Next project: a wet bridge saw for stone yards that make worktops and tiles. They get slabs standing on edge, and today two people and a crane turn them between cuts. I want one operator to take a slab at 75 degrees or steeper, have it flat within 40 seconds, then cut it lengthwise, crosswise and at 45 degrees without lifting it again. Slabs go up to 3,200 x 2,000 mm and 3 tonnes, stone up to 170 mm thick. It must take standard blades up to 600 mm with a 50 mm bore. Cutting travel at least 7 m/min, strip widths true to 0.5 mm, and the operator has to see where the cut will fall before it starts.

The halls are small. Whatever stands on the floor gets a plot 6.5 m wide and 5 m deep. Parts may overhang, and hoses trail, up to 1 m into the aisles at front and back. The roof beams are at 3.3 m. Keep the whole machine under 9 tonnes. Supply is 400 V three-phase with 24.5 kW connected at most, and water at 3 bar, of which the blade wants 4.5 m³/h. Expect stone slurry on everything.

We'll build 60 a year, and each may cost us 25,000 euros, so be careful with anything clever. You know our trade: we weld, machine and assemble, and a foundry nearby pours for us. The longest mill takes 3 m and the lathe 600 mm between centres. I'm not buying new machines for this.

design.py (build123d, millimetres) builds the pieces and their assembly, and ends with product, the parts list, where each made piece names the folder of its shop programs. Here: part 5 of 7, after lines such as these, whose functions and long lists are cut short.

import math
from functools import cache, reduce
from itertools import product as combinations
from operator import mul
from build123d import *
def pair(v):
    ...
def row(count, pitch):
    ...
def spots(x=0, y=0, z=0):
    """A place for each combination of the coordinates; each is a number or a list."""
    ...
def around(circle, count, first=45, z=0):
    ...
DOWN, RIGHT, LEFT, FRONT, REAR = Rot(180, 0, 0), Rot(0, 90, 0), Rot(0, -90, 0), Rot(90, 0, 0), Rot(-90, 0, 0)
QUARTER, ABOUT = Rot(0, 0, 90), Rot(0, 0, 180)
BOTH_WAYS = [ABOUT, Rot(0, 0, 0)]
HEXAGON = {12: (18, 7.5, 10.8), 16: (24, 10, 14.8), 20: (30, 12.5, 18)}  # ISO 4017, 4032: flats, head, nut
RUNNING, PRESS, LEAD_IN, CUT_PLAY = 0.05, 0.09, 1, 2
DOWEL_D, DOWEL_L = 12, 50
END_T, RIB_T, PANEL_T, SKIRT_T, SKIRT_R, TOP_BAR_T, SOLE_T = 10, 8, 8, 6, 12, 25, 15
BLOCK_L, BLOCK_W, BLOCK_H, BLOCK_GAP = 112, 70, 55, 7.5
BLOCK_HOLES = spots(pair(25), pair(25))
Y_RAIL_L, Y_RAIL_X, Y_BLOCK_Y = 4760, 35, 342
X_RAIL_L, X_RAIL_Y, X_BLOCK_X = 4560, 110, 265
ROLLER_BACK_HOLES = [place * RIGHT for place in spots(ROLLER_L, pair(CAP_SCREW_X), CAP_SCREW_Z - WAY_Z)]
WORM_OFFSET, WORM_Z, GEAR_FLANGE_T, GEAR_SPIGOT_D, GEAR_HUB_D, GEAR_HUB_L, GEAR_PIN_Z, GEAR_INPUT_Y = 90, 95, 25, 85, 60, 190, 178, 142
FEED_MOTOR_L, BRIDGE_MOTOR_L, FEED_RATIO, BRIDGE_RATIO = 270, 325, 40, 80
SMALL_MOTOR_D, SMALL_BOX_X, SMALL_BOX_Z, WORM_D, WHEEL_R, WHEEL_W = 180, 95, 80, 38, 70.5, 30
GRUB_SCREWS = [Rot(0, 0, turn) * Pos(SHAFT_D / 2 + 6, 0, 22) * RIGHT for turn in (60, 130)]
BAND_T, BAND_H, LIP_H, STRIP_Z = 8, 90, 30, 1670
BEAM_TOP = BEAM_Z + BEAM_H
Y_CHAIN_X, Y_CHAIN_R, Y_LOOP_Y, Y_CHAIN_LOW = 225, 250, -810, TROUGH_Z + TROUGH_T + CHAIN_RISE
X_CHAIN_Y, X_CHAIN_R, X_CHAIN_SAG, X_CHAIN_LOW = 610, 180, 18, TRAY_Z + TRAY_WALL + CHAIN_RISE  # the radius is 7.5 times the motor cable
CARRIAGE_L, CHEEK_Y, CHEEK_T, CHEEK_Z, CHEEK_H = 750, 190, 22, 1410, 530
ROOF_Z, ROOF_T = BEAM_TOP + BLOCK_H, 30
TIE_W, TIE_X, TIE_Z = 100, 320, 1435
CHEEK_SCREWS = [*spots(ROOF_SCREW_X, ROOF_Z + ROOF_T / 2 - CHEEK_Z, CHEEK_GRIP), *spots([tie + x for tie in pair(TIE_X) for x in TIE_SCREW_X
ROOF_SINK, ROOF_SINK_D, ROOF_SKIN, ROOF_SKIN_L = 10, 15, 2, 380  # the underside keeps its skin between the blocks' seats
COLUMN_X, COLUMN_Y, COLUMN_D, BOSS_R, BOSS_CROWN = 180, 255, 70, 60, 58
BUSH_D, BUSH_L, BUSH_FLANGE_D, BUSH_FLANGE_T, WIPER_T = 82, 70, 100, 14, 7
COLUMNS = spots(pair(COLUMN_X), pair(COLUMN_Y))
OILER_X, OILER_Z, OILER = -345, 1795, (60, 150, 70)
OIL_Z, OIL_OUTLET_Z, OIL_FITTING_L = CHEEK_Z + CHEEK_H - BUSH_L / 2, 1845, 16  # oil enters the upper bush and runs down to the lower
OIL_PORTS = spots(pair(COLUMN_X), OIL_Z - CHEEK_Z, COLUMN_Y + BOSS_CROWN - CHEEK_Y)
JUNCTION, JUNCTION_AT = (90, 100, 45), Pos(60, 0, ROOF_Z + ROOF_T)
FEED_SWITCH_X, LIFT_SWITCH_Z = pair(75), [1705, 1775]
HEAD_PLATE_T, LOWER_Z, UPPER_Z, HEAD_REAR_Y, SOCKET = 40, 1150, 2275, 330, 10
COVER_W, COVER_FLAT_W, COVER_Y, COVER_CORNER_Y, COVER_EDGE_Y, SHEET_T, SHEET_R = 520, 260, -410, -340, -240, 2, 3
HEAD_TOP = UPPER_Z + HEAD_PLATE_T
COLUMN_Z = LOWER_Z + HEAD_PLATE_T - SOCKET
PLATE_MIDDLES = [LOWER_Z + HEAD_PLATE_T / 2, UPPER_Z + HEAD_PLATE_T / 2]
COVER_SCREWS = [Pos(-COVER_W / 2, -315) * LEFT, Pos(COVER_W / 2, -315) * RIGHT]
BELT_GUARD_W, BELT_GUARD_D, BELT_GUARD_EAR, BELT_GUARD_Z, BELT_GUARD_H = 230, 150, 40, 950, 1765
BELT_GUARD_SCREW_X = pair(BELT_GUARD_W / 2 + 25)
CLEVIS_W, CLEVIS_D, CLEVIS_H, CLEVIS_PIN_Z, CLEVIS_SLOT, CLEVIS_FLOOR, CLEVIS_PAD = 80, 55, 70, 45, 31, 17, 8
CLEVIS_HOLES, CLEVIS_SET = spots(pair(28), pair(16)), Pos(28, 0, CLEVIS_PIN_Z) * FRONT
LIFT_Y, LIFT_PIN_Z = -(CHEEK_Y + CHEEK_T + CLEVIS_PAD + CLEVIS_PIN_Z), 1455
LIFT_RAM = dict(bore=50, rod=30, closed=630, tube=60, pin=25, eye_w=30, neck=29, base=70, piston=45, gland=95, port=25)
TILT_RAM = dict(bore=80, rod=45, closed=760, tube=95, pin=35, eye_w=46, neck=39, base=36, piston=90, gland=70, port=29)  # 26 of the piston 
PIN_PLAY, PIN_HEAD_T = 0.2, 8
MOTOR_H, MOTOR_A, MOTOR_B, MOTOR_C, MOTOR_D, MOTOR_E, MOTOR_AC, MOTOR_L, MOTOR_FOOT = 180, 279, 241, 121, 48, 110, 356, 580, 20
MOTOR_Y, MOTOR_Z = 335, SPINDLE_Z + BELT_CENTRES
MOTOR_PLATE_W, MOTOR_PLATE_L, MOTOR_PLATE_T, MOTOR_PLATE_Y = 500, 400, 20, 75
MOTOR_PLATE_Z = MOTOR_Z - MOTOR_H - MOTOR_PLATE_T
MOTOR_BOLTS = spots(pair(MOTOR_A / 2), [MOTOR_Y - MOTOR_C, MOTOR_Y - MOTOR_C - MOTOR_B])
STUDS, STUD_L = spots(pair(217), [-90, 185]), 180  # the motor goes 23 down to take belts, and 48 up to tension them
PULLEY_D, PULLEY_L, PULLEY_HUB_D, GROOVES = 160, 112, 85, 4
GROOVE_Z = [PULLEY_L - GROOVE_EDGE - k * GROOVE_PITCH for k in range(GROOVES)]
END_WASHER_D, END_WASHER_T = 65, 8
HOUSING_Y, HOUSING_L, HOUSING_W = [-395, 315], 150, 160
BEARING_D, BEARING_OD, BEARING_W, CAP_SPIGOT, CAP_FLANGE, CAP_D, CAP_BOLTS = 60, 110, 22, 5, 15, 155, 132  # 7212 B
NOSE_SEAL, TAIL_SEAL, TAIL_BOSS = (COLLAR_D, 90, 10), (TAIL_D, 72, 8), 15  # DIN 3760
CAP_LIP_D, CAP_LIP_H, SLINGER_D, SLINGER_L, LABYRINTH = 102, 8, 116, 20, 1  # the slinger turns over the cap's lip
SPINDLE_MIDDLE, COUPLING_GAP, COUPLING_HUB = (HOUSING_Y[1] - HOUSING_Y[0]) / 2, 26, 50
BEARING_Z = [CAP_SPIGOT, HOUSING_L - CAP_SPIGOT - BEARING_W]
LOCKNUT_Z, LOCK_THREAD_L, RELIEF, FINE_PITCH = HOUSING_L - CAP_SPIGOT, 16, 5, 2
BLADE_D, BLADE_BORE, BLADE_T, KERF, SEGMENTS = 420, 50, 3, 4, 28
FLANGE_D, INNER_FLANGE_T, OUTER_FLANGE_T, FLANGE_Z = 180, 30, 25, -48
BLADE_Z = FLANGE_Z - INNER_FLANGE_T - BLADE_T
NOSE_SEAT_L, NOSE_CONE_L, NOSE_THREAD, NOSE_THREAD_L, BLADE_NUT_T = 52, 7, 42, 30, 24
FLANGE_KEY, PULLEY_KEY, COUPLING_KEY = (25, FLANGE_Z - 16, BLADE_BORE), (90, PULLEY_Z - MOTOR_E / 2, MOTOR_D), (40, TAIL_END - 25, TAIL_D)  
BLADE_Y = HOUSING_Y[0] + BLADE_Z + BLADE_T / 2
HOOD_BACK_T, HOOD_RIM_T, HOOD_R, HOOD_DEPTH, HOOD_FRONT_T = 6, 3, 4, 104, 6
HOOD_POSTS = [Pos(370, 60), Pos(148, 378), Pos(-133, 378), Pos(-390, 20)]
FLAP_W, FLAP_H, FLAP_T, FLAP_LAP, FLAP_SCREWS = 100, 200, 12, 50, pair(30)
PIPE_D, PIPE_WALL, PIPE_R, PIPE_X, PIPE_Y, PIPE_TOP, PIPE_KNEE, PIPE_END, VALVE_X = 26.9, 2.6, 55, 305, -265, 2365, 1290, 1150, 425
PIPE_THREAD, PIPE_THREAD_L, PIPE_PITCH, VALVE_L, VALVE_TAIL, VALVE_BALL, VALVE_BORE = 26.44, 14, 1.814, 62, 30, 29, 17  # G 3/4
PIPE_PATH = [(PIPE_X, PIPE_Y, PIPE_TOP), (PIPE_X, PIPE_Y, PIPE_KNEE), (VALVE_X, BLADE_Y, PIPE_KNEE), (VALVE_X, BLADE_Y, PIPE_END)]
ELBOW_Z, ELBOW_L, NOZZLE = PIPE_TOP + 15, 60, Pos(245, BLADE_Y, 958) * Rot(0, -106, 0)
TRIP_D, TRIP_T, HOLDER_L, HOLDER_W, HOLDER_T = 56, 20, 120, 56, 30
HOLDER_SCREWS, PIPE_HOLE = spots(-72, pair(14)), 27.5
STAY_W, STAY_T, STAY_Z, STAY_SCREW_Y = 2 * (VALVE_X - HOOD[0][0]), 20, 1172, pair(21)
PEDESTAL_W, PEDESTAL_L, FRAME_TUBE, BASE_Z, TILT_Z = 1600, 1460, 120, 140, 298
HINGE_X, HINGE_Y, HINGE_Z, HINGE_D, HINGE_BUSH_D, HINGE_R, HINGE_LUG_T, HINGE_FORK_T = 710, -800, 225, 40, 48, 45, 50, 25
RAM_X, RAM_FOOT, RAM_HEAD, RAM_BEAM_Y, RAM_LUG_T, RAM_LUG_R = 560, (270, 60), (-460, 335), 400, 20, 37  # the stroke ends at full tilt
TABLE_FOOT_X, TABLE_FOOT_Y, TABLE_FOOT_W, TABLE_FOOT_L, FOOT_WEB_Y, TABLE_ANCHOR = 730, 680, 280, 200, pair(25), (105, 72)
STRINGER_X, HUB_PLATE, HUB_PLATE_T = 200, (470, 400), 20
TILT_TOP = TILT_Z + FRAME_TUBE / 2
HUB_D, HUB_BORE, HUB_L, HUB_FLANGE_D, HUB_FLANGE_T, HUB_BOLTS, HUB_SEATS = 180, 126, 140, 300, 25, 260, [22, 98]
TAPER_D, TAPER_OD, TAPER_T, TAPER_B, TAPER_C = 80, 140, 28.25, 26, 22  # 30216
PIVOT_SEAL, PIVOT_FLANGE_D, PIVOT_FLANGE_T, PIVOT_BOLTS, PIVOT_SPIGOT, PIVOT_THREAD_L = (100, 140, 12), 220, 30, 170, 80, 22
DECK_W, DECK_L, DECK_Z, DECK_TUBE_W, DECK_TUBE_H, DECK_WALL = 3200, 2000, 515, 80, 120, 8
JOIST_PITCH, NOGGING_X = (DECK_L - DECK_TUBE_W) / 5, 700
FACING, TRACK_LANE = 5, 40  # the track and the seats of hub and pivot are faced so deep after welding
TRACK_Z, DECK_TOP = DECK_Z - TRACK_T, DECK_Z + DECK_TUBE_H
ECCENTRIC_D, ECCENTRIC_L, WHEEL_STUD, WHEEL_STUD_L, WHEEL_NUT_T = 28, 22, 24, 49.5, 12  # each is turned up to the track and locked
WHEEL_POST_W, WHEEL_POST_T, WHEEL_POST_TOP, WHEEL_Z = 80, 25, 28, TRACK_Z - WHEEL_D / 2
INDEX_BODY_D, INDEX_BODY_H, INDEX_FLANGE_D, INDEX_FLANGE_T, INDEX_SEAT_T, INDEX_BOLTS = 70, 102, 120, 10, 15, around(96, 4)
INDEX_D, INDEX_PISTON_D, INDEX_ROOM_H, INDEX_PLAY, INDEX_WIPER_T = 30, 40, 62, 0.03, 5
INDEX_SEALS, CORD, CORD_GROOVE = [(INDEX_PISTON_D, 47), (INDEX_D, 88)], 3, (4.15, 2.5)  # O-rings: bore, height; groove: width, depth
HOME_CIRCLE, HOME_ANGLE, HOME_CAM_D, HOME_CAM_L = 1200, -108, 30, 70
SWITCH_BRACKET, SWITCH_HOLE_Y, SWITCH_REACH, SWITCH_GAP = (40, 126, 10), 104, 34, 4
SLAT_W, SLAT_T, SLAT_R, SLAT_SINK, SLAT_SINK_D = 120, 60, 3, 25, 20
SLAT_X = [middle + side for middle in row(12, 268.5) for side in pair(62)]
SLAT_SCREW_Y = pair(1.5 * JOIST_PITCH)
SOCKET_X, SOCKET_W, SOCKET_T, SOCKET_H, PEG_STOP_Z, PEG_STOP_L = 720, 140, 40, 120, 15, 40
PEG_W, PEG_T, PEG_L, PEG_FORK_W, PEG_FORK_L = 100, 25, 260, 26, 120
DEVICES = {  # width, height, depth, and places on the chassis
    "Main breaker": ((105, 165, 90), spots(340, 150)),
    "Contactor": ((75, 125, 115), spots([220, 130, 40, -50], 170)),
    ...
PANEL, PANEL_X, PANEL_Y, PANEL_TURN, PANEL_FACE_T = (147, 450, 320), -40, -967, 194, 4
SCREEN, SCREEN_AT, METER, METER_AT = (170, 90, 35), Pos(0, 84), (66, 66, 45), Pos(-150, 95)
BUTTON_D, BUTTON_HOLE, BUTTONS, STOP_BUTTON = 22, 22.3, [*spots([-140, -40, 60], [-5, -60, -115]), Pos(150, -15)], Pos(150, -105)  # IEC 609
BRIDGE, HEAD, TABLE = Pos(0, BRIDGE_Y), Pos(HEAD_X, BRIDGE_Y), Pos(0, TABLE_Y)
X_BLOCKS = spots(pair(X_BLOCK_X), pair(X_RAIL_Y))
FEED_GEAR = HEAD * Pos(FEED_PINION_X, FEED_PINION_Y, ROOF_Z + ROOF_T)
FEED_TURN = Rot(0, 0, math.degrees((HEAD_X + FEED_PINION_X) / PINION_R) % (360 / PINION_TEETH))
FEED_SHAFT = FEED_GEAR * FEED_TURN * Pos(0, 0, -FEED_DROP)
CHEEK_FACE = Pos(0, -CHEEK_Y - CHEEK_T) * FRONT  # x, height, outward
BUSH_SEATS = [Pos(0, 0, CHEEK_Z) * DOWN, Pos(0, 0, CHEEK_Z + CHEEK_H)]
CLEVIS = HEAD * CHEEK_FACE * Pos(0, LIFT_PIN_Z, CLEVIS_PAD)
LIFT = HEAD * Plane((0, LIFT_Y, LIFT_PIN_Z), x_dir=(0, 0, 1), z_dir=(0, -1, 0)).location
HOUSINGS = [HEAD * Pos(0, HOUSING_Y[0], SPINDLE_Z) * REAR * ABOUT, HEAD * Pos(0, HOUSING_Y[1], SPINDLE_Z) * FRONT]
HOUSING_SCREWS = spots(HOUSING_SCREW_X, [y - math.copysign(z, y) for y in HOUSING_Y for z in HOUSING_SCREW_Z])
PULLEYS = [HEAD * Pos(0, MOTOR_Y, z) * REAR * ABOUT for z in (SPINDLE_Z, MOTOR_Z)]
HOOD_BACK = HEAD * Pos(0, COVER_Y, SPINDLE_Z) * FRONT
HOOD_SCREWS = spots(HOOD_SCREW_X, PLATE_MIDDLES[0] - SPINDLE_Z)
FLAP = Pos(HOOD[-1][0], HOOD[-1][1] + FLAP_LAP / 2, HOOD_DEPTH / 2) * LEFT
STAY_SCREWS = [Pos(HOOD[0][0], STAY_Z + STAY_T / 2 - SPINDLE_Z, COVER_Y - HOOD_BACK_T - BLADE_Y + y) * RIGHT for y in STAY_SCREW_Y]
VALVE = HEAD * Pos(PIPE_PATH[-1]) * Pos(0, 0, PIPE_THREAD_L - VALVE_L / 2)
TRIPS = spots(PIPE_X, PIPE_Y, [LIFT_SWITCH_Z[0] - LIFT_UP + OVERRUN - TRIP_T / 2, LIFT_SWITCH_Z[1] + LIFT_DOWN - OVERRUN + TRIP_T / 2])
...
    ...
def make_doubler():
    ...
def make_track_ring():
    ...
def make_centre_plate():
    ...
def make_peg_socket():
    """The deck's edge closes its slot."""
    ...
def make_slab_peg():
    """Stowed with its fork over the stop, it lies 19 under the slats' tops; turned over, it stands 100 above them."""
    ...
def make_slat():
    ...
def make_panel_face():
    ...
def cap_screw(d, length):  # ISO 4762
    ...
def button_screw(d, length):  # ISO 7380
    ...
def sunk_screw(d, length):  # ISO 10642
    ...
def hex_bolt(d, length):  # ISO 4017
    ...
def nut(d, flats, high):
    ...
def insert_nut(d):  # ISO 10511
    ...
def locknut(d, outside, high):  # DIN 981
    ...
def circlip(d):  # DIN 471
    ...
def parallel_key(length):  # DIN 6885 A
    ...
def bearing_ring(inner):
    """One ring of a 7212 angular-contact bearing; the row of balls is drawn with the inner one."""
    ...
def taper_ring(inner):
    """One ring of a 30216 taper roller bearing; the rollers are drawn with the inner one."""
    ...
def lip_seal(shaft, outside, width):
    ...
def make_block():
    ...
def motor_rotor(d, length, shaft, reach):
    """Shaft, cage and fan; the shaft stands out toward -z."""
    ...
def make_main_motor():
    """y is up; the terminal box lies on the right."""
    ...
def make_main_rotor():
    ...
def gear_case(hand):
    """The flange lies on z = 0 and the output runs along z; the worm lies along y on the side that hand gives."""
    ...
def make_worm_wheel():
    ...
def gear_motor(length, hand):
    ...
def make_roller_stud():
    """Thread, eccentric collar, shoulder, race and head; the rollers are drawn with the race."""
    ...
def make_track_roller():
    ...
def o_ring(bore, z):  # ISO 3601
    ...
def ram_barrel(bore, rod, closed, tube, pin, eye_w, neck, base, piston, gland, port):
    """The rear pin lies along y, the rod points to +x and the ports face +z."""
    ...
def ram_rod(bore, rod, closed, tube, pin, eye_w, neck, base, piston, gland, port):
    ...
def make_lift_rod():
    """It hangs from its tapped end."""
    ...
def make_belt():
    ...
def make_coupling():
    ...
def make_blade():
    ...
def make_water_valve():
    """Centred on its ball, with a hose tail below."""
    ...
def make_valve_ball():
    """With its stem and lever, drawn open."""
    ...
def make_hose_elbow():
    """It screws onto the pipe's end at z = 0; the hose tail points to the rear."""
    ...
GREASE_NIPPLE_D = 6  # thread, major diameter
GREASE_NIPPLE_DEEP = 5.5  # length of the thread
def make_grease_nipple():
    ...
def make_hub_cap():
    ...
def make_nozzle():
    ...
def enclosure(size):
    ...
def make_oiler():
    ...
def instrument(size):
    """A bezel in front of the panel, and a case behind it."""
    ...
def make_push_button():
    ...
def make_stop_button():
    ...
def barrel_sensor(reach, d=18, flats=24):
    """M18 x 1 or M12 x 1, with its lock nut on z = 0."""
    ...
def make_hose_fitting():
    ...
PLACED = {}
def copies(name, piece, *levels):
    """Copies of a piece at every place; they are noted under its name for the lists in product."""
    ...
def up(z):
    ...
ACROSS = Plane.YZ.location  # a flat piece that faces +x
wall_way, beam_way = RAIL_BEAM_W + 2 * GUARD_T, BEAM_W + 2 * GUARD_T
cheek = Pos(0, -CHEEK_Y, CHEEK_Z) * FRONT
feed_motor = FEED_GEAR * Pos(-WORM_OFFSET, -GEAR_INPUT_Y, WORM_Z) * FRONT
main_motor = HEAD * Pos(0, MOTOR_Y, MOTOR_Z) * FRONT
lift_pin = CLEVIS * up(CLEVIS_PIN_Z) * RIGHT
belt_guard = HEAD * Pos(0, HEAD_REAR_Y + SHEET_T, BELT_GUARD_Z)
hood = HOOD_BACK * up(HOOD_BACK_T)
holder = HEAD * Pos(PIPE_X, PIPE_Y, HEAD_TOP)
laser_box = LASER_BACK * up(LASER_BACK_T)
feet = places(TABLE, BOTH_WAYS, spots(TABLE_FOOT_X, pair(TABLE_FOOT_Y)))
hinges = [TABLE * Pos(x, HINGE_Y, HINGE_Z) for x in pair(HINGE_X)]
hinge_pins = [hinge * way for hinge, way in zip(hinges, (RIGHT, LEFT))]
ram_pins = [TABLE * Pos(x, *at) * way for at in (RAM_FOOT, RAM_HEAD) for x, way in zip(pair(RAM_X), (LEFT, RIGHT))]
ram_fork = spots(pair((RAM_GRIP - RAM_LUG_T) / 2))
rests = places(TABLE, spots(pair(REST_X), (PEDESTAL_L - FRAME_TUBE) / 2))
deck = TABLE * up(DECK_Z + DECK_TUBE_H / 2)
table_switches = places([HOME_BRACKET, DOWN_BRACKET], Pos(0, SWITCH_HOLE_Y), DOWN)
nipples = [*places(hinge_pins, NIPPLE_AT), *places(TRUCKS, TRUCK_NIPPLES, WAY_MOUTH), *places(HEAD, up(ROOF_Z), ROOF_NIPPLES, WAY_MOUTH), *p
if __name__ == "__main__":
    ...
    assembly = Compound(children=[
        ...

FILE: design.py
        *copies("Panel face", make_panel_face(), PANEL_FACE),  # Panel face
        *copies("Touchscreen", instrument(SCREEN), PANEL_FACE, SCREEN_AT),  # Touchscreen
        *copies("Ammeter", instrument(METER), PANEL_FACE, METER_AT),  # Ammeter
        *copies("Push button", make_push_button(), PANEL_FACE, BUTTONS),  # Push button
        *copies("Emergency stop", make_stop_button(), PANEL_FACE, STOP_BUTTON),  # Emergency stop
        *copies("Button nut", nut(BUTTON_D, 27, 7), PANEL_FACE, [*BUTTONS, STOP_BUTTON], up(-PANEL_FACE_T), DOWN),  # Button nut

        *copies("Carriage block", make_block(), HEAD, up(BEAM_TOP), X_BLOCKS),  # Carriage block
        *copies("Roof", make_roof(), HEAD, up(ROOF_Z)),  # Roof
        *copies("Carriage block screw", cap_screw(8, 30), HEAD, up(ROOF_Z + ROOF_T - ROOF_SINK), X_BLOCKS, BLOCK_HOLES),  # Carriage block screw
        *copies("Front cheek", make_front_cheek(), HEAD, cheek),  # Front cheek
        *copies("Rear cheek", make_rear_cheek(), HEAD, ABOUT, cheek),  # Rear cheek
        *copies("Tie", make_tie(), HEAD, spots(pair(TIE_X), 0, TIE_Z)),  # Tie
        *copies("Cheek screw", cap_screw(12, 40), HEAD, BOTH_WAYS, cheek, CHEEK_SCREWS),  # Cheek screw
        *copies("Column bush", make_column_bush(), HEAD, BOTH_WAYS, spots(pair(COLUMN_X), -COLUMN_Y), BUSH_SEATS),  # Column bush
        *copies("Wiper", ring(COLUMN_D, COLUMN_D + 10, WIPER_T), HEAD, BOTH_WAYS, spots(pair(COLUMN_X), -COLUMN_Y), BUSH_SEATS, up(BUSH_FLANGE_T - WIPER_T)),  # Wiper
        *copies("Feed gear case", gear_case(-1), FEED_GEAR),  # Feed gear case
        *copies("Feed worm wheel", make_worm_wheel(), FEED_GEAR, FEED_TURN),  # Feed worm wheel
        *copies("Feed motor", gear_motor(FEED_MOTOR_L, -1), feed_motor),  # Feed motor
        *copies("Feed rotor", motor_rotor(SMALL_MOTOR_D, FEED_MOTOR_L, WORM_D, GEAR_INPUT_Y + 100), feed_motor),  # Feed rotor
        *copies("Feed shaft", make_feed_shaft(), FEED_SHAFT),  # Feed shaft
        *copies("Proximity switch", barrel_sensor(CHEEK_T + 7), HEAD, CHEEK_FACE, spots(FEED_SWITCH_X, STRIP_Z)),  # Proximity switch
        *copies("Oiler", make_oiler(), HEAD, CHEEK_FACE, Pos(OILER_X, OILER_Z)),  # Oiler
        *copies("Oil fitting", turned([(6, 0), (10, OIL_FITTING_L)], [(3, OIL_FITTING_L)], -6, 0.5), HEAD, BOTH_WAYS, cheek, OIL_PORTS),  # Oil fitting
        *copies("Junction box", enclosure(JUNCTION), HEAD, JUNCTION_AT),  # Junction box
        *copies("Clevis", make_clevis(), CLEVIS),  # Clevis
        *copies("Clevis screw", cap_screw(10, 45), CLEVIS, CLEVIS_HOLES, up(-CHEEK_T - CLEVIS_PAD), DOWN),  # Clevis screw
        *copies("Lift barrel", ram_barrel(**LIFT_RAM), LIFT),  # Lift barrel
        *copies("Lift rod", make_lift_rod(), HEAD, Pos(0, LIFT_Y, UPPER_Z)),  # Lift rod
        *copies("Lift pin", make_lift_pin(), lift_pin),  # Lift pin
        *copies("Lift circlip", circlip(LIFT_RAM["pin"]), lift_pin, up(CLEVIS_W / 2 + PIN_PLAY)),  # Lift circlip

        *copies("Column", make_column(), HEAD, COLUMNS, up(COLUMN_Z)),  # Column
        *copies("Lower plate", make_lower_plate(), HEAD, up(LOWER_Z)),  # Lower plate
        *copies("Upper plate", make_upper_plate(), HEAD, up(UPPER_Z)),  # Upper plate
        *copies("Column bolt", hex_bolt(20, 65), HEAD, [up(LOWER_Z) * DOWN, up(HEAD_TOP)], COLUMNS),  # Column bolt
        *copies("Rod bolt", hex_bolt(16, 65), HEAD, Pos(0, LIFT_Y, HEAD_TOP)),  # Rod bolt
        *copies("Motor stud", turned([(20, 0)], start=-STUD_L, lead=0.6), HEAD, STUDS, up(UPPER_Z + 5 + STUD_L)),  # Motor stud
        *copies("Stud nut", nut(20, *HEXAGON[20][::2]), HEAD, spots(z=[HEAD_TOP, MOTOR_PLATE_Z - HEXAGON[20][2], MOTOR_PLATE_Z + MOTOR_PLATE_T]), STUDS),  # Stud nut
        *copies("Motor plate", make_motor_plate(), HEAD, up(MOTOR_PLATE_Z)),  # Motor plate
        *copies("Main motor", make_main_motor(), main_motor),  # Main motor
        *copies("Main rotor", make_main_rotor(), main_motor),  # Main rotor
        *copies("Motor bolt", hex_bolt(12, 55), HEAD, MOTOR_BOLTS, up(MOTOR_PLATE_Z), DOWN),  # Motor bolt
        *copies("Motor nut", insert_nut(12), HEAD, MOTOR_BOLTS, up(MOTOR_Z - MOTOR_H + MOTOR_FOOT)),  # Motor nut
        *copies("Pulley", make_pulley(), PULLEYS),  # Pulley
        *copies("End washer", make_end_washer(), PULLEYS, up(PULLEY_L)),  # End washer
        *copies("Pulley bolt", hex_bolt(16, 40), PULLEYS, up(PULLEY_L + END_WASHER_T)),  # Pulley bolt
        *copies("Belt", make_belt(), PULLEYS[0], spots(z=GROOVE_Z)),  # Belt
        *copies("Bearing housing", make_bearing_housing(), HOUSINGS),  # Bearing housing
        *copies("Housing screw", cap_screw(12, 60), HEAD, HOUSING_SCREWS, up(LOWER_Z + HEAD_PLATE_T)),  # Housing screw
        *copies("Bearing outer ring", bearing_ring(False), HOUSINGS, spots(z=BEARING_Z)),  # Bearing outer ring
        *copies("Bearing inner ring", bearing_ring(True), HOUSINGS, spots(z=BEARING_Z)),  # Bearing inner ring
        *copies("Inner spacer", make_inner_spacer(), HOUSINGS, up(BEARING_Z[0] + BEARING_W)),  # Inner spacer
        *copies("Outer spacer", make_outer_spacer(), HOUSINGS, up(BEARING_Z[0] + BEARING_W)),  # Outer spacer
        *copies("Spindle locknut", locknut(BEARING_D, 80, 11), HOUSINGS, up(LOCKNUT_Z)),  # Spindle locknut
        *copies("Nose cap", make_nose_cap(), HOUSINGS, DOWN),  # Nose cap
        *copies("Tail cap", make_tail_cap(), HOUSINGS, up(HOUSING_L)),  # Tail cap
        *copies("Nose seal", lip_seal(*NOSE_SEAL), HOUSINGS, DOWN, up(CAP_FLANGE - NOSE_SEAL[2])),  # Nose seal
        *copies("Slinger", make_slinger(), HOUSINGS[0], DOWN, up(CAP_FLANGE + LABYRINTH)),  # Slinger
        *copies("Tail seal", lip_seal(*TAIL_SEAL), HOUSINGS, up(HOUSING_L + CAP_FLANGE + TAIL_BOSS - TAIL_SEAL[2])),  # Tail seal
        *copies("Cap screw", sunk_screw(8, 30), HOUSINGS, [DOWN, up(HOUSING_L)], around(CAP_BOLTS, 4, z=CAP_FLANGE)),  # Cap screw
        *copies("Spindle", make_spindle(), HOUSINGS[0]),  # Spindle
        *copies("Pulley shaft", make_pulley_shaft(), HOUSINGS[1]),  # Pulley shaft
        *copies("Spindle tube", make_spindle_tube(), HOUSINGS[0], up(SPINDLE_MIDDLE)),  # Spindle tube
        *copies("Coupling", make_coupling(), HOUSINGS[0], up(SPINDLE_MIDDLE)),  # Coupling
        *copies("Coupling key", parallel_key(COUPLING_KEY[0]), HOUSINGS, key_place(*COUPLING_KEY[1:])),  # Coupling key
        *copies("Pulley key", parallel_key(PULLEY_KEY[0]), HOUSINGS[1], key_place(*PULLEY_KEY[1:])),  # Pulley key
        *copies("Flange key", parallel_key(FLANGE_KEY[0]), HOUSINGS[0], key_place(*FLANGE_KEY[1:])),  # Flange key
        *copies("Inner flange", make_inner_flange(), HOUSINGS[0], up(BLADE_Z + BLADE_T)),  # Inner flange
        *copies("Blade", make_blade(), HOUSINGS[0], up(BLADE_Z + BLADE_T / 2)),  # Blade
        *copies("Outer flange", make_outer_flange(), HOUSINGS[0], up(BLADE_Z), DOWN),  # Outer flange
        *copies("Blade nut", nut(NOSE_THREAD, 65, BLADE_NUT_T), HOUSINGS[0], up(BLADE_Z - OUTER_FLANGE_T), DOWN),  # Blade nut
        *copies("Front cover", make_front_cover(), HEAD, up(LOWER_Z)),  # Front cover
        *copies("Belt guard", make_belt_guard(), belt_guard),  # Belt guard
        *copies("Belt guard back", make_belt_guard_back(), belt_guard, FRONT),  # Belt guard back
        *copies("Belt guard end", make_belt_guard_end(), belt_guard, spots(0, BELT_GUARD_D / 2, [-SHEET_T, BELT_GUARD_H])),  # Belt guard end
        *copies("Cover screw", button_screw(8, 16), HEAD, spots(z=PLATE_MIDDLES), [*COVER_SCREWS, Pos(0, HEAD_REAR_Y + SHEET_T) * REAR,
                *places(spots(BELT_GUARD_SCREW_X, HEAD_REAR_Y + 2 * SHEET_T), REAR)]),  # Cover screw
        *copies("Hood back", make_hood_back(), HOOD_BACK),  # Hood back
        *copies("Hood rim", make_hood_rim(), hood),  # Hood rim
        *copies("Cover post", make_cover_post(), [*places(hood, HOOD_POSTS), laser_box]),  # Cover post
        *copies("Hood front", make_hood_front(), hood, up(HOOD_DEPTH)),  # Hood front
        *copies("Hood screw", button_screw(8, 20), hood, [*HOOD_SCREWS, *places(HOOD_POSTS, up(HOOD_DEPTH + HOOD_FRONT_T))]),  # Hood screw
        *copies("Splash flap", make_splash_flap(), hood, FLAP),  # Splash flap
        *copies("Flap strip", make_flap_strip(), hood, FLAP, up(FLAP_T)),  # Flap strip
        *copies("Flap screw", button_screw(6, 25), hood, FLAP, spots(FLAP_SCREWS, 0, FLAP_T + HOOD_RIM_T)),  # Flap screw
        *copies("Flap nut", insert_nut(6), hood, FLAP, spots(FLAP_SCREWS, 0, -HOOD_RIM_T), DOWN),  # Flap nut
        *copies("Pipe stay", make_pipe_stay(), HEAD, Pos(VALVE_X, BLADE_Y, STAY_Z)),  # Pipe stay
        *copies("Stay screw", button_screw(8, 16), hood, STAY_SCREWS, up(-HOOD_RIM_T), DOWN),  # Stay screw
        *copies("Water pipe", make_water_pipe(), HEAD, Pos(PIPE_PATH[0])),  # Water pipe
        *copies("Water valve", make_water_valve(), VALVE),  # Water valve
        *copies("Valve ball", make_valve_ball(), VALVE),  # Valve ball

        *copies("Hose elbow", make_hose_elbow(), HEAD, Pos(PIPE_PATH[0])),  # Hose elbow
        *copies("Nozzle", make_nozzle(), HEAD, NOZZLE),  # Nozzle
        *copies("Pipe holder", make_pipe_holder(), holder),  # Pipe holder
        *copies("Holder screw", cap_screw(8, 45), holder, HOLDER_SCREWS, up(HOLDER_T)),  # Holder screw
        *copies("Trip collar", make_trip_collar(), HEAD, TRIPS),  # Trip collar

        *copies("Foot sole", make_foot_sole(), feet),  # Foot sole
        *copies("Foot web", make_foot_web(), feet, spots(0, FOOT_WEB_Y, SOLE_T), FRONT, up(-SOLE_T / 2)),  # Foot web
        *copies("Frame end", make_frame_end(), TABLE, spots(z=[BASE_Z, TILT_Z]), BOTH_WAYS, Pos(0, (PEDESTAL_L - FRAME_TUBE) / 2)),  # Frame end
        *copies("Frame side", make_frame_side(), TABLE, spots(z=[BASE_Z, TILT_Z]), QUARTER, BOTH_WAYS, Pos(0, (PEDESTAL_W - FRAME_TUBE) / 2)),  # Frame side
        *copies("Ram beam", make_ram_beam(), TABLE, Pos(0, RAM_BEAM_Y, BASE_Z)),  # Ram beam
        *copies("Hinge fork", make_hinge_fork(), hinges, spots(pair((HINGE_GRIP - HINGE_FORK_T) / 2)), ACROSS),  # Hinge fork
        *copies("Hinge lug", make_hinge_lug(), hinges, ACROSS),  # Hinge lug
        *copies("Hinge bush", make_hinge_bush(), hinge_pins),  # Hinge bush
        *copies("Hinge pin", make_hinge_pin(), hinge_pins),  # Hinge pin
        *copies("Grease nipple", make_grease_nipple(), nipples),  # Grease nipple
        *copies("Hinge circlip", circlip(HINGE_D), hinge_pins, up(HINGE_GRIP / 2 + PIN_PLAY)),  # Hinge circlip
        *copies("Barrel lug", make_barrel_lug(), TABLE, spots(pair(RAM_X), *RAM_FOOT), ram_fork, ACROSS),  # Barrel lug
        *copies("Rod lug", make_rod_lug(), TABLE, spots(pair(RAM_X), *RAM_HEAD), ram_fork, ACROSS),  # Rod lug
        *copies("Tilt barrel", ram_barrel(**TILT_RAM), RAMS),  # Tilt barrel
        *copies("Tilt rod", ram_rod(**TILT_RAM), RAMS, Pos(RAM_WAY.length - TILT_RAM["closed"])),  # Tilt rod
        *copies("Ram pin", make_ram_pin(), ram_pins),  # Ram pin
        *copies("Ram circlip", circlip(TILT_RAM["pin"]), ram_pins, up(RAM_GRIP / 2 + PIN_PLAY)),  # Ram circlip
        *copies("Rest boss", make_rest_boss(), rests, up(BASE_Z + FRAME_TUBE / 2)),  # Rest boss
        *copies("Rest bolt", hex_bolt(16, 25), rests, up(TILT_Z - FRAME_TUBE / 2 - HEXAGON[16][1])),  # Rest bolt
        *copies("Stringer", make_stringer(), TABLE, spots(pair(STRINGER_X), 0, TILT_Z)),  # Stringer
        *copies("Hub plate", make_hub_plate(), TABLE, up(TILT_TOP)),  # Hub plate
        *copies("Hub", make_hub(), HUB),  # Hub
        *copies("Hub bolt", hex_bolt(16, 45), HUB, around(HUB_BOLTS, 6, 0, HUB_L)),  # Hub bolt
        *copies("Pivot cup", taper_ring(False), TAPER_SEATS),  # Pivot cup
        *copies("Pivot cone", taper_ring(True), TAPER_SEATS),  # Pivot cone
        *copies("Pivot seal", lip_seal(*PIVOT_SEAL), HUB, up(HUB_L - PIVOT_SEAL[2] - LEAD_IN)),  # Pivot seal
        *copies("Pivot", make_pivot(), HUB),  # Pivot
        *copies("Pivot locknut", locknut(TAPER_D, 105, 15), TAPER_SEATS[0], up(TAPER_T)),  # Pivot locknut
        *copies("Roller post", make_roller_post(), WHEELS, up(-WHEEL_POST_T)),  # Roller post
        *copies("Roller stud", make_roller_stud(), WHEELS),  # Roller stud
        *copies("Track roller", make_track_roller(), WHEELS),  # Track roller
        *copies("Roller nut", nut(WHEEL_STUD, 36, WHEEL_NUT_T), WHEELS, up(-WHEEL_POST_T), DOWN),  # Roller nut
        *copies("Hub cap", make_hub_cap(), HUB),  # Hub cap
        *copies("Index seat", make_index_seat(), INDEX, up(-INDEX_SEAT_T)),  # Index seat
        *copies("Index body", make_index_body(), INDEX),  # Index body
        *copies("Index screw", cap_screw(10, 20), INDEX, INDEX_BOLTS, up(INDEX_FLANGE_T)),  # Index screw
        *copies("Index spring", make_index_spring(), INDEX),  # Index spring
        *copies("Index pin", make_index_pin(), INDEX),  # Index pin
        *copies("Piston seal", o_ring(*INDEX_SEALS[0]), INDEX),  # Piston seal
        *copies("Shank seal", o_ring(*INDEX_SEALS[1]), INDEX),  # Shank seal
        *copies("Index wiper", ring(INDEX_D, INDEX_D + 10, INDEX_WIPER_T), INDEX, up(INDEX_BODY_H - INDEX_WIPER_T)),  # Index wiper
        *copies("Hose fitting", make_hose_fitting(), INDEX, INDEX_PORT),  # Hose fitting
        *copies("Lock switch", barrel_sensor(14, 12, 17), INDEX, LOCK_SWITCH),  # Lock switch
        *copies("Switch bracket", make_switch_bracket(), [HOME_BRACKET, DOWN_BRACKET]),  # Switch bracket
        *copies("Home switch", barrel_sensor(SWITCH_REACH), table_switches[0]),  # Home switch
        *copies("Down switch", barrel_sensor(SWITCH_REACH), table_switches[1]),  # Down switch
        *copies("Deck edge", make_deck_edge(), deck, BOTH_WAYS, Pos(0, (DECK_L - DECK_TUBE_W) / 2)),  # Deck edge
        *copies("Deck end", make_deck_end(), deck, QUARTER, BOTH_WAYS, Pos(0, (DECK_W - DECK_TUBE_W) / 2)),  # Deck end
        *copies("Inner joist", make_inner_joist(), deck, spots(0, pair(JOIST_PITCH / 2))),  # Inner joist
        *copies("Outer joist", make_outer_joist(), deck, spots(0, SLAT_SCREW_Y)),  # Outer joist
        *copies("Nogging", make_nogging(), deck, spots(pair(NOGGING_X), row(5, JOIST_PITCH))),  # Nogging
        *copies("Doubler", make_doubler(), TABLE, spots(0, pair((DECK_L - DECK_TUBE_W) / 2), TRACK_Z)),  # Doubler
        *copies("Track ring", make_track_ring(), TABLE, up(TRACK_Z - FACING)),  # Track ring
        *copies("Index bush", make_index_bush(), TABLE, INDEX_BUSHES, up(TRACK_Z - FACING)),  # Index bush
        *copies("Home cam", make_home_cam(), TABLE, around(HOME_CIRCLE, 1, HOME_ANGLE, DECK_Z)),  # Home cam
        *copies("Centre plate", make_centre_plate(), TABLE, up(TRACK_Z - FACING)),  # Centre plate
        *copies("Pivot bolt", hex_bolt(16, 40), TABLE, around(PIVOT_BOLTS, 6, 0, DECK_Z)),  # Pivot bolt
        *copies("Peg socket", make_peg_socket(), SOCKETS),  # Peg socket
        *copies("Peg stop", turned([(DOWEL_D, PEG_STOP_L)], lead=1.2), SOCKETS, up(PEG_STOP_Z), FRONT),  # Peg stop
        *copies("Slab peg", make_slab_peg(), SOCKETS, up(PEG_STOP_Z + DOWEL_D / 2 - PEG_FORK_L), FRONT),  # Slab peg
        *copies("Slat", make_slat(), TABLE, spots(SLAT_X, 0, DECK_TOP)),  # Slat
        *copies("Slat screw", cap_screw(8, 45), TABLE, spots(SLAT_X, SLAT_SCREW_Y, DECK_TOP + SLAT_T - SLAT_SINK)),  # Slat screw
    ])

    # ------------------------------------------------------------ pieces

    S235, S355, DC01, C45, CRMO, IRON, BRONZE, STAINLESS = ("mild steel S235", "structural steel S355", "steel DC01", "steel C45", "alloy steel 42CrMo4", "cast iron",
                                                            "phosphor bronze", "stainless steel 304")
    YELLOW, BLUE, GREY, DARK_GREY, SILVER, TEAL = "#f0c840 paint", "#22507e paint", "#c9c9c0 paint", "#a4a59c paint", "#d5d8dd paint", "#3c6c78 paint"

    PATCH = " with locking patch"

    def made(material, finish, *pieces, **more):
        return {name: {"folder": name.lower().replace(" ", "_"), "material": material, "finish": finish, **more} for name in pieces}

    def standard(code, *pieces):
        return {name: {"bought": code} for name in pieces}

    def bought(what, grams, finish="steel", material="steel", **more):
        return {"bought": what, "grams": grams, "finish": finish, "material": material, **more}

    def thread(male, d, pitch, start, end, x=0, y=0):
        return {"male": male, "d": d, "pitch": pitch, "from": [x, y, start], "to": [x, y, end]}

    WALL_GUIDE = f"profile rail and carriage 35, standard, {Y_RAIL_L} long, two carriages, 49.5 kN"
    BEAM_GUIDE = f"profile rail and carriage 35, standard, {X_RAIL_L} long, two carriages, 49.5 kN"
    BRIDGE_DRIVE = f"worm gearbox 090, {BRIDGE_RATIO}:1, hollow shaft 35, with brake motor 400 V 1.1 kW 1400 rpm"
    FEED_DRIVE = f"worm gearbox 090, {FEED_RATIO}:1, hollow shaft 35, with motor 400 V 1.5 kW 1400 rpm"
    MAIN_DRIVE = "IEC foot motor 180M B3, 18.5 kW, 1470 rpm, 400 V in delta"
    LIFT_CYLINDER = "hydraulic cylinder 50/30 x 350, base eye for a 25 mm pin, rod end tapped M16, 180 bar, with load-holding valve"
    TILT_CYLINDER = "hydraulic cylinder 80/45 x 500 with a 26 mm stop tube, eye ends for 35 mm pins, 180 bar, with double load-holding valve"
    BALL_VALVE = "ball valve G3/4, female, lever, DN 20, 30 bar, with hose tail"
    PILLOW = "cast plummer block with insert ball bearing, shaft 35, 25.7 kN"
    FLANGED = "cast two-bolt flange housing with insert ball bearing, shaft 35, 25.7 kN"
    TRACK_ROLLER = "sealed stud track roller 72 x 29 with eccentric collar, M24 x 1.5, 39 kN"
    WALL_COVER, BEAM_COVER = (f"roll-up way cover {width} wide, spring roller in a case, 4100 of coated fabric" for width in (wall_way, beam_way))
    BRIDGE_CHAIN, FEED_CHAIN = (f"energy chain 125 x 35, pitch 56, radius {radius}, {links} links, end brackets with strain-relief clamps" for radius, links in ((Y_CHAIN_R, 71), (X_CHAIN_R, 69)))
    DOOR_HINGE, LATCH = "weld-on cabinet hinge 80, drive-in pin 8, opens 120 degrees", "quarter-turn latch with wing handle, M22 x 1.5, grip 13, IP65"
    roller_threads = [{"male": False, "d": 8, "pitch": 1.25, "from": at.position, "to": (at * up(-11)).position} for at in ROLLER_BACK_HOLES]
    grub_threads = [{"male": False, "d": 6, "pitch": 1, "from": (at * up(-1)).position, "to": (at * up(-6)).position} for at in GRUB_SCREWS]
    ANGULAR, TAPER = "angular-contact ball bearing 7212 B, 60 x 110 x 22, universally matchable", "tapered roller bearing, bore 80, outside 140, 28.25 wide"
    block_threads = [thread(False, 8, 1.25, BLOCK_H, BLOCK_H - 12, at.position.X, at.position.Y) for at in BLOCK_HOLES]

    pieces = {
        **made(S235, YELLOW, "Anchor sole", "Foot rib", "Pocket back", "Wall tube", "Long skirt", "Short skirt", "Middle post", "End post", "End panel",
               "Middle panel", "Top bar", "Wall end", "Vented end", "Hose trough", "Fork sleeve", "Dog"),
        **made(IRON, BLUE, "Rail beam", "Short rail beam"),
        **made(IRON, GREY, "Bridge beam", "Short bridge beam", "Truck", "Front cheek", "Rear cheek", "Bearing housing"),
        **made(S235, GREY, "Inner guard", "Outer guard", "Beam guard", "End stop", "End cap", "Well lid", "Tray bracket", "Cable tray", "Bridge horn",
               "Carriage horn", "Drive plate", "Roof", "Tie", "Clevis", "Lower plate", "Upper plate", "Motor plate", "Pipe holder", "Pipe stay", "Arm flange", "Panel arm",
               "Cabinet floor", "Cabinet frame", "Panel floor", "Panel frame", "Chassis boss", "Spindle tube", "Deck edge", "Deck end", "Inner joist", "Outer joist", "Nogging", "Doubler",
               "Centre plate", "Chain shelf", "Chain arm", "Door rib", "Home cam"),
        **made(S355, GREY, "Track ring", "Peg socket", "Slab peg"),
        **made(DC01, GREY, "Cabinet shell", "Cabinet roof", "Cabinet door", "Panel shell", "Panel roof"),
        **made(DC01, SILVER, "Front cover", "Belt guard", "Belt guard back", "Belt guard end", "Laser rim", "Laser front", "Panel face"),
        **made(S235, SILVER, "Hood back", "Hood rim", "Cover post", "Laser back", "Dog strip"),
        **made("aluminium A356", SILVER, "Hood front"),
        **made(S235, DARK_GREY, "Foot sole", "Foot web", "Frame end", "Frame side", "Ram beam", "Hinge fork", "Hinge lug", "Barrel lug", "Rod lug", "Rest boss",
               "Stringer", "Hub plate", "Index body", "Index seat", "Roller post", "Switch bracket"),
        **made(IRON, DARK_GREY, "Hub"),
        **made(IRON, "blackened steel", "Pulley"),
        **made(S235, "zinc steel", "Limit flag", "Striker", "Chassis", "End washer", "Pillow shim", "Flap strip", "Slinger"),
        **made(S235, "blackened steel", "Packer"),
        **made(S235, "black paint", "Trip collar"),
        **made(S235, "steel", "Inner spacer", "Outer spacer"),
        **made(C45, "blackened steel", "Pinion", "Feed shaft", "Pivot"),
        **made(C45, "steel", "Rack", "Cross shaft"),
        **made(C45, "zinc steel", "Nose cap", "Tail cap", "Inner flange", "Outer flange"),
        **made(CRMO, "blackened steel", "Spindle", "Pulley shaft"),
        **made(CRMO, "zinc steel", "Hinge pin", "Ram pin", "Lift pin"),
        **made("stainless steel 420", "ground steel", "Index pin", "Index bush"),
        **made("hardened shaft steel", "chrome", "Column"),
        **made(BRONZE, "bronze", "Column bush", "Hinge bush"),
        **made(STAINLESS, "stainless steel", "Water pipe", "Index spring"),
        **made("rubber", "black rubber", "Splash flap"),
        **made("foam", "black rubber", "Cabinet gasket", "Panel gasket"),
        **made("pine", "pine", "Slat"),
        **standard("ISO4762 M4x12", "Fan screw"),
        **standard("ISO4762 M4x16" + PATCH, "Face screw"),
        **standard("ISO4762 M4x10", "Device screw", "Switchgear screw", "Hem screw"),
        **standard("ISO4762 M4x25", "Sensor screw"),
        **standard("ISO4762 M8x10", "Dog stop"),
        **standard("ISO4762 M8x12", "End cap screw"),
        **standard("ISO4762 M8x30", "Wall rail screw", "Beam rail screw", "Carriage block screw"),
        **standard("ISO4762 M8x40", "Rack screw"),
        **standard("ISO4762 M8x45", "Holder screw"),
        **standard("ISO4762 M8x55", "Striker screw"),
        **standard("ISO4762 M8x90", "Truck block screw"),
        **standard("ISO4762 M10x20" + PATCH, "Index screw"),
        **standard("ISO4762 M10x25", "Bracket screw", "Horn screw", "Laser back screw", "Cabinet screw"),
        **standard("ISO4762 M10x30", "Arm screw"),
        **standard("ISO4762 M10x40", "Gear case screw"),
        **standard("ISO4762 M10x45" + PATCH, "Clevis screw"),
        **standard("ISO4762 M8x45 A2", "Slat screw"),
        **standard("ISO4762 M10x50", "End stop screw"),
        **standard("ISO4762 M12x35", "Flange screw"),
        **standard("ISO4762 M12x40", "Drive plate screw", "Cheek screw"),
        **standard("ISO4762 M12x60" + PATCH, "Housing screw"),
        **standard("ISO4762 M16x45", "Pillow screw"),
        **standard("ISO4762 M16x65", "Hold-down screw"),
        **standard("ISO7380 M6x16", "Roller screw"),
        **standard("ISO7380 M6x20", "Flag screw", "Chain screw"),
        **standard("ISO7380 M6x25 A2", "Flap screw"),
        **standard("ISO7380 M8x16 A2" + PATCH, "Stay screw"),
        **standard("ISO7380 M8x16" + PATCH, "Lid screw", "Chassis screw", "Panel screw", "Cover screw"),
        **standard("ISO7380 M8x20 A2" + PATCH, "Hood screw"),
        **standard("ISO7380 M8x25", "Guard screw"),
        **standard("ISO10642 M8x16" + PATCH, "Tray screw"),
        **standard("ISO10642 M8x25", "Strip screw"),
        **standard("ISO10642 M8x30" + PATCH, "Cap screw"),
        **standard("ISO4026 M6x6" + PATCH, "Grub screw"),
        **standard("ISO4026 M6x20" + PATCH, "Set screw"),
        **standard("ISO4017 M12x55", "Motor bolt"),
        **standard("ISO4017 M16x25" + PATCH, "Rest bolt"),
        **standard("ISO4017 M16x40" + PATCH, "Pulley bolt", "Pivot bolt"),
        **standard("ISO4017 M16x45", "Hub bolt"),
        **standard("ISO4017 M16x65" + PATCH, "Rod bolt"),
        **standard("ISO4017 M20x30", "Levelling bolt"),
        **standard("ISO4017 M20x55", "Truck bolt"),
        **standard("ISO4017 M20x65" + PATCH, "Column bolt"),
        **standard("ISO4017 M20x80" + PATCH, "Splice bolt"),
        **standard("ISO7040 M12", "Motor nut"),
        **standard("ISO7040 M6 stainless", "Flap nut", "Chain nut"),
        **standard("ISO10511 M4", "Fan nut"),
        **standard("ISO4032 M20", "Stud nut"),
        **standard("ROD M20x180", "Motor stud"),
        **standard("ISO2338 12x50", "Dowel"),
        **standard("ISO2338 12x40", "Peg stop"),
        **standard("ISO2338 6x20", "Laser pin"),
        "Anchor": bought("heavy-duty anchor bolt M20 x 160, hexagon head with washer", 130, "zinc steel", threads=[thread(True, 20, 2.5, 0, -SOLE_T)]),
        "Spring pin": bought("coiled spring pin ISO 8748 10 x 60, heavy duty", 23, "blackened steel", "spring steel"),
        "Lift circlip": bought("external circlip for a 25 mm shaft", 2, "blackened steel", "spring steel"),
        "Ram circlip": bought("external circlip for a 35 mm shaft", 4, "blackened steel", "spring steel"),
        "Hinge circlip": bought("external circlip for a 40 mm shaft", 6, "blackened steel", "spring steel"),
        "Coupling key": bought("parallel key DIN6885 A 14 x 9 x 40, steel C45", 37),
        "Pulley key": bought("parallel key DIN6885 A 14 x 9 x 90, steel C45", 86),
        "Flange key": bought("parallel key DIN6885 A 14 x 9 x 25, steel C45", 22),
        "Spindle locknut": bought("locknut KM12, M60 x 2," + PATCH, 170, threads=[thread(False, BEARING_D, FINE_PITCH, 0, 11)]),
        "Pivot locknut": bought("locknut KM16, M80 x 2," + PATCH, 400, threads=[thread(False, TAPER_D, FINE_PITCH, 0, 15)]),
        "Blade nut": bought("hexagon nut M42 x 2, left hand", 430, "zinc steel", threads=[thread(False, NOSE_THREAD, FINE_PITCH, 0, BLADE_NUT_T) | {"left": True}]),
        "Wall rail": bought(WALL_GUIDE, 30200, "ground steel", "bearing steel"),
        "Truck block": bought(WALL_GUIDE, 1450, "ground steel", "bearing steel", threads=block_threads),
        "Beam rail": bought(BEAM_GUIDE, 28700, "ground steel", "bearing steel"),
        "Carriage block": bought(BEAM_GUIDE, 1450, "ground steel", "bearing steel", threads=block_threads),
        "Buffer": bought("rubber buffer 40 x 30 with stud M8 x 23", 70, "black rubber", "rubber", threads=[thread(True, 8, 1.25, 0, -23)]),
        "Pillow block": bought(PILLOW, 1380, "green paint", "cast iron"),
        "Insert ring": bought(PILLOW, 220, material="bearing steel", threads=grub_threads),
        "Flange housing": bought(FLANGED, 1000, "green paint", "cast iron"),
        "Flange insert": bought(FLANGED, 220, material="bearing steel", threads=grub_threads),
        "Roller stud": bought(TRACK_ROLLER, 600, material="bearing steel", threads=[thread(True, WHEEL_STUD, 1.5, -ECCENTRIC_L, -WHEEL_STUD_L)]),
        "Track roller": bought(TRACK_ROLLER, 450, material="bearing steel"),
        "Roller nut": bought("hexagon thin nut ISO 8675 M24 x 1.5," + PATCH, 60, "zinc steel", threads=[thread(False, WHEEL_STUD, 1.5, 0, WHEEL_NUT_T)]),
        "Wall cover roller": bought(WALL_COVER, 800, GREY, "aluminium", threads=roller_threads),
        "Beam cover roller": bought(BEAM_COVER, 1400, GREY, "aluminium", threads=roller_threads),
        **dict.fromkeys(("Front band", "Rear band"), bought(WALL_COVER, 170, "light grey plastic", "fabric")),
        **dict.fromkeys(("Left band", "Right band"), bought(BEAM_COVER, 300, "light grey plastic", "fabric")),
        "Truck hem": bought(WALL_COVER, 25, "aluminium", "aluminium"),
        "Roof hem": bought(BEAM_COVER, 42, "aluminium", "aluminium"),
        "Bridge chain": bought(BRIDGE_CHAIN, 3000, "black plastic", "pa6"),
        "Bridge chain anchor": bought(BRIDGE_CHAIN, 200, "black plastic", "pa6"),
        "Feed chain": bought(FEED_CHAIN, 2600, "black plastic", "pa6"),
        "Feed chain anchor": bought(FEED_CHAIN, 200, "black plastic", "pa6"),
        "Fixed leaf": bought(DOOR_HINGE, 100, GREY),
        "Door leaf": bought(DOOR_HINGE, 75, GREY),
        "Door pin": bought(DOOR_HINGE, 34, "stainless steel", "stainless steel"),
        "Latch body": bought(LATCH, 40, "chrome", "zinc", threads=[thread(True, BUTTON_D, 1.5, 0, -12)]),
        "Latch wing": bought(LATCH, 55, "black plastic", "zinc"),
        "Latch cam": bought(LATCH, 35, "zinc steel"),
        "Latch nut": bought("latch nut M22 x 1.5", 10, "zinc steel", threads=[thread(False, BUTTON_D, 1.5, 0, 5)]),
        "Piston seal": bought("O-ring 34.5 x 3, nbr 90", 1, "black rubber", "rubber NBR"),
        "Shank seal": bought("O-ring 24.5 x 3, nbr 90", 0.8, "black rubber", "rubber NBR"),
        "Index wiper": bought("rod wiper 30 x 40 x 5 with steel case, nbr", 8, "black rubber", "rubber"),
        "Hose fitting": bought("straight hydraulic hose fitting M10 x 1 with face seal, DN 5, 250 bar", 30, "zinc steel", threads=[thread(True, 10, 1, 0, -7)]),
        "Bearing outer ring": bought(ANGULAR, 380, material="bearing steel"),
        "Bearing inner ring": bought(ANGULAR, 420, material="bearing steel"),
        "Pivot cup": bought(TAPER, 528, material="bearing steel"),
        "Pivot cone": bought(TAPER, 1072, material="bearing steel"),
        "Nose seal": bought("rotary shaft seal 70 x 90 x 10, type AS, nbr", 55, "black rubber", "rubber"),
        "Tail seal": bought("rotary shaft seal 50 x 72 x 8, type AS, nbr", 37, "black rubber", "rubber"),
        "Pivot seal": bought("rotary shaft seal 100 x 140 x 12, type AS, nbr", 160, "black rubber", "rubber"),
        "Wiper": bought("rod wiper 70 x 80 x 7 with steel case, nbr", 22, "black rubber", "rubber"),
        "Coupling": bought("jaw coupling size 42, bores 50 with keyways, spider 98 Shore A, 450 N m", 3600, "blackened steel"),
        "Belt": bought("V-belt SPB 3550", 680, "black rubber", "rubber"),
        "Blade": bought("diamond saw blade 420 x 50, segmented", 3400, "#9aa0b0 paint"),
        "Bridge gear case": bought(BRIDGE_DRIVE, 8500, GREY, "aluminium"),
        "Bridge worm wheel": bought(BRIDGE_DRIVE, 4500, "bronze", "bronze"),
        "Bridge motor": bought(BRIDGE_DRIVE, 14000, "dark grey paint", "aluminium"),
        "Bridge rotor": bought(BRIDGE_DRIVE, 6500),
        "Feed gear case": bought(FEED_DRIVE, 8500, GREY, "aluminium"),
        "Feed worm wheel": bought(FEED_DRIVE, 4500, "bronze", "bronze"),
        "Feed motor": bought(FEED_DRIVE, 11000, DARK_GREY, "aluminium"),
        "Feed rotor": bought(FEED_DRIVE, 6000),
        "Main motor": bought(MAIN_DRIVE, 135000, TEAL, "cast iron"),
        "Main rotor": bought(MAIN_DRIVE, 47000, threads=[thread(False, 16, 2, -MOTOR_E, 36 - MOTOR_E)]),
        "Lift barrel": bought(LIFT_CYLINDER, 5200, "black paint"),
        "Lift rod": bought(LIFT_CYLINDER, 3700, "chrome", threads=[thread(False, 16, 2, 0, -34)]),
        "Tilt barrel": bought(TILT_CYLINDER, 15376, "black paint"),
        "Tilt rod": bought(TILT_CYLINDER, 11760, "chrome"),
        "Power pack": bought("hydraulic power pack 400 V 3 kW, 170 bar, 9 l/min, 80 l tank, relief valve, 100 bar reducing valve for lift and lock, "
                             "three 24 V solenoid valves with flow controls", 150000, GREY),
        "Water valve": bought(BALL_VALVE, 280, "nickel", "brass", threads=[thread(False, PIPE_THREAD, PIPE_PITCH, VALVE_L / 2, VALVE_L / 2 - PIPE_THREAD_L)]),
        "Valve ball": bought(BALL_VALVE, 130, "chrome", "brass"),
        "Hose elbow": bought("elbow G3/4 female with hose tail 20", 170, "nickel", "brass", threads=[thread(False, PIPE_THREAD, PIPE_PITCH, -PIPE_THREAD_L, 0)]),
        # The nozzle sits on a jointed hose that keeps the shape it is given; the hose is listed with the cables
        "Nozzle": bought("coolant nozzle 10 mm on stay-put hose 3/4", 10, "red plastic", "pa6"),
        # The plug's switched, lockable wall socket is the supply's outside isolator
        "Mains plug": bought("industrial plug IEC 60309, 400 V 63 A, 3P + N + PE, IP67", 900, "red plastic", "pa6"),
        "Hose coupling": bought("claw coupling with hose tail 20", 380, "brass", "brass"),
        "Floor mat": bought("pressure-sensitive safety mat 1600 x 1000 x 14, four-wire, 24 V, IP65, with leads", 27000, "black rubber", "rubber"),
        "Junction box": bought("sensor junction box 24 V, four ports, IP67", 260, "dark grey plastic", "pa6"),
        "Oiler": bought("hand oil pump 0.35 l for slideways, four metered outlets", 900, "aluminium", "aluminium"),
        "Oil fitting": bought("straight lubrication fitting M6 for 4 mm tube", 6, "nickel", "brass", threads=[thread(True, 6, 1, 0, -6)]),
        "Grease nipple": bought("grease nipple M6, DIN 71412 A, straight", 3.1, "zinc steel", "zinc steel", threads=[thread(True, GREASE_NIPPLE_D, 1, -GREASE_NIPPLE_DEEP, 0)]),
        "Hub cap": bought("push-on end cap with snap bead, bore 180", 140, "black plastic", "ldpe"),
        "Earth stud": bought("earthing weld stud M6 x 15 with nut and ring terminal", 9, "copper"),
        "Star knob": bought("star knob 50 with stud M8 x 16", 40, "black plastic", "pa6", threads=[thread(True, 8, 1.25, 0, -16)]),
        "Magnetic tape": bought("magnetic scale tape 10 x 1.5, self-adhesive, 4700 long", 290, "black plastic", "stainless steel"),
        "Read head": bought("magnetic scale read head 24 V, 0.01 mm", 70, "black plastic", "pa6"),
        "Limit switch": bought("inductive proximity sensor, block, side-sensing, 24 V, 10 mm", 60, "black plastic", "pa6"),
        "Proximity switch": bought("inductive proximity sensor M18 x 1, 24 V, 8 mm", 70, "black plastic", "brass", threads=[thread(True, 18, 1, 0, -CHEEK_T - 7)]),
        "Lock switch": bought("inductive proximity sensor M12 x 1, 24 V, 2 mm, IP67", 35, "nickel", "brass", threads=[thread(True, 12, 1, 0, -14)]),
        **dict.fromkeys(("Home switch", "Down switch"),
                        bought("inductive proximity sensor M18 x 1, long, 24 V, 8 mm, IP67", 75, "nickel", "brass", threads=[thread(True, 18, 1, 0, -SWITCH_REACH)])),
        "Line laser": bought("line laser 24 V 0.1 W, 650 nm, IP67, on its bracket", 260, "black plastic", "aluminium"),
        "Table station": bought("push-button station 24 V, IP65: up, down, lock selector, emergency stop", 520, "light grey plastic", "abs"),
        "Main breaker": bought("moulded-case circuit breaker and isolator, 3 poles, 400 V 63 A", 1600, "dark grey plastic", "pa6"),
        "Branch breaker": bought("motor-protection circuit breaker, 3 poles, 400 V, 6.3 to 10 A", 300, "dark grey plastic", "pa6"),
        "Contactor": bought("contactor, 3 poles, 400 V 40 A, coil 24 V", 900, "dark grey plastic", "pa6"),
        "Overload relay": bought("electronic overload relay 17 to 25 A with 4 to 20 mA output", 380, "dark grey plastic", "pa6"),
        "Inverter": bought("frequency inverter 400 V 1.5 kW 4.1 A, with brake output and safe torque off", 1700, "black plastic", "abs"),
        "PLC": bought("PLC 24 V, 36 inputs with counter, 24 relay outputs", 650, "light grey plastic", "abs"),
        "Safety relay": bought("two-channel safety relay 24 V, for stop buttons or four-wire mats", 300, "yellow plastic", "pa6"),
        "Power supply": bought("power supply 400 V to 24 V 10 A", 900, "aluminium", "aluminium"),
        "Terminal strip": bought("terminal strip 400 V with earth terminals", 600, "grey plastic", "pa6"),
        "Filter fan": bought("filter fan 24 V 5 W, IP54", 300, "light grey plastic", "abs"),
        "Touchscreen": bought("touchscreen 7 inch, 24 V 6 W, front IP65 with gasket", 550, "#33504c plastic", "abs"),
        "Ammeter": bought("panel ammeter, scale 0 to 50 A, 4 to 20 mA, front IP65 with gasket", 160, "dark grey plastic", "abs"),
        "Push button": bought("one-piece push button for a 22 mm hole, 24 V, IP65", 40, "dark grey plastic", "pa6", threads=[thread(True, BUTTON_D, 1.5, 0, -20)]),
        "Emergency stop": bought("one-piece mushroom emergency stop for a 22 mm hole, 24 V, 2 NC, IP65", 70, "red plastic", "pa6", threads=[thread(True, BUTTON_D, 1.5, 0, -20)]),
        "Button nut": bought("panel nut M22 x 1.5", 3, "black plastic", "pa6", threads=[thread(False, BUTTON_D, 1.5, 0, 7)]),
        "Large gland": bought("cable gland M40 x 1.5, nylon, IP68", 80, "black plastic", "pa6", threads=[thread(True, 40, 1.5, 0, -12)]),
        "Small gland": bought("cable gland M25 x 1.5, nylon, IP68", 25, "black plastic", "pa6", threads=[thread(True, 25, 1.5, 0, -12)]),
        "Sensor gland": bought("cable gland M16 x 1.5, nylon, IP68", 12, "black plastic", "pa6", threads=[thread(True, 16, 1.5, 0, -12)]),
        "Sensor gland nut": bought("gland locknut M16 x 1.5", 1.5, "black plastic", "pa6", threads=[thread(False, 16, 1.5, 0, 5)]),
        "Large gland nut": bought("gland locknut M40 x 1.5", 10, "black plastic", "pa6", threads=[thread(False, 40, 1.5, 0, 7)]),
        "Small gland nut": bought("gland locknut M25 x 1.5", 4, "black plastic", "pa6", threads=[thread(False, 25, 1.5, 0, 6)]),
    }

    # ------------------------------------------------------------ bodies and joins

    def names(*wanted):
        """Copies by name: "Rack" is all of them, "Rack 3" one, "Rack 9-12" a run."""
        found = []
        for text in wanted:
            name, _, numbers = (text, "", f"1-{len(PLACED[text])}") if text in PLACED else text.rpartition(" ")
            first, _, last = numbers.partition("-")
            found += [f"{name}-{k}" for k in range(int(first), int(last or first) + 1)]
        return found

    def placed(copy):
        name, _, number = copy.rpartition("-")
        return PLACED[name][int(number) - 1]

    @cache
    def extent(copy):
        box = placed(copy).bounding_box(optimal=False)
        return list(zip(box.min, box.max))

    def join(how, piece, *others):
        """Joins each copy of a piece to those of the others that it reaches."""
        return [[a, b, how] for a in names(piece) for b in names(*others)
                if all(p[0] < q[1] + 0.3 and q[0] < p[1] + 0.3 for p, q in zip(extent(a), extent(b)))]

    CABINET_BOX = ["Cabinet floor", "Cabinet shell", "Cabinet roof", "Chassis boss", "Cabinet screw", "Fixed leaf", "Door pin", "Chassis", "Chassis screw",
                   *DEVICES, "Switchgear screw", "Filter fan", "Large gland", "Large gland nut", "Small gland", "Small gland nut", "Sensor gland",
                   "Sensor gland nut", "Fan screw", "Fan nut", "Cabinet frame", "Cabinet gasket", "Earth stud 1"]
    PANEL_BOX = ["Arm flange", "Arm screw", "Panel arm", "Panel floor", "Panel shell", "Panel roof", "Panel screw", "Panel face", "Touchscreen", "Ammeter",
                 "Push button", "Emergency stop", "Button nut", "Device screw 7-10", "Panel frame", "Panel gasket", "Face screw", "Earth stud 3"]
    LASER_BOX = ["Laser back", "Laser back screw", "Line laser", "Device screw 3-4", "Cover post 5", "Laser rim", "Laser front", "Laser pin", "Star knob"]
    BANDS = {"Front band": ("frame", "bridge"), "Rear band": ("frame", "bridge"), "Left band": ("bridge", "carriage"), "Right band": ("bridge", "carriage")}

    bodies = {
        "frame": names("Anchor sole", "Floor mat"),
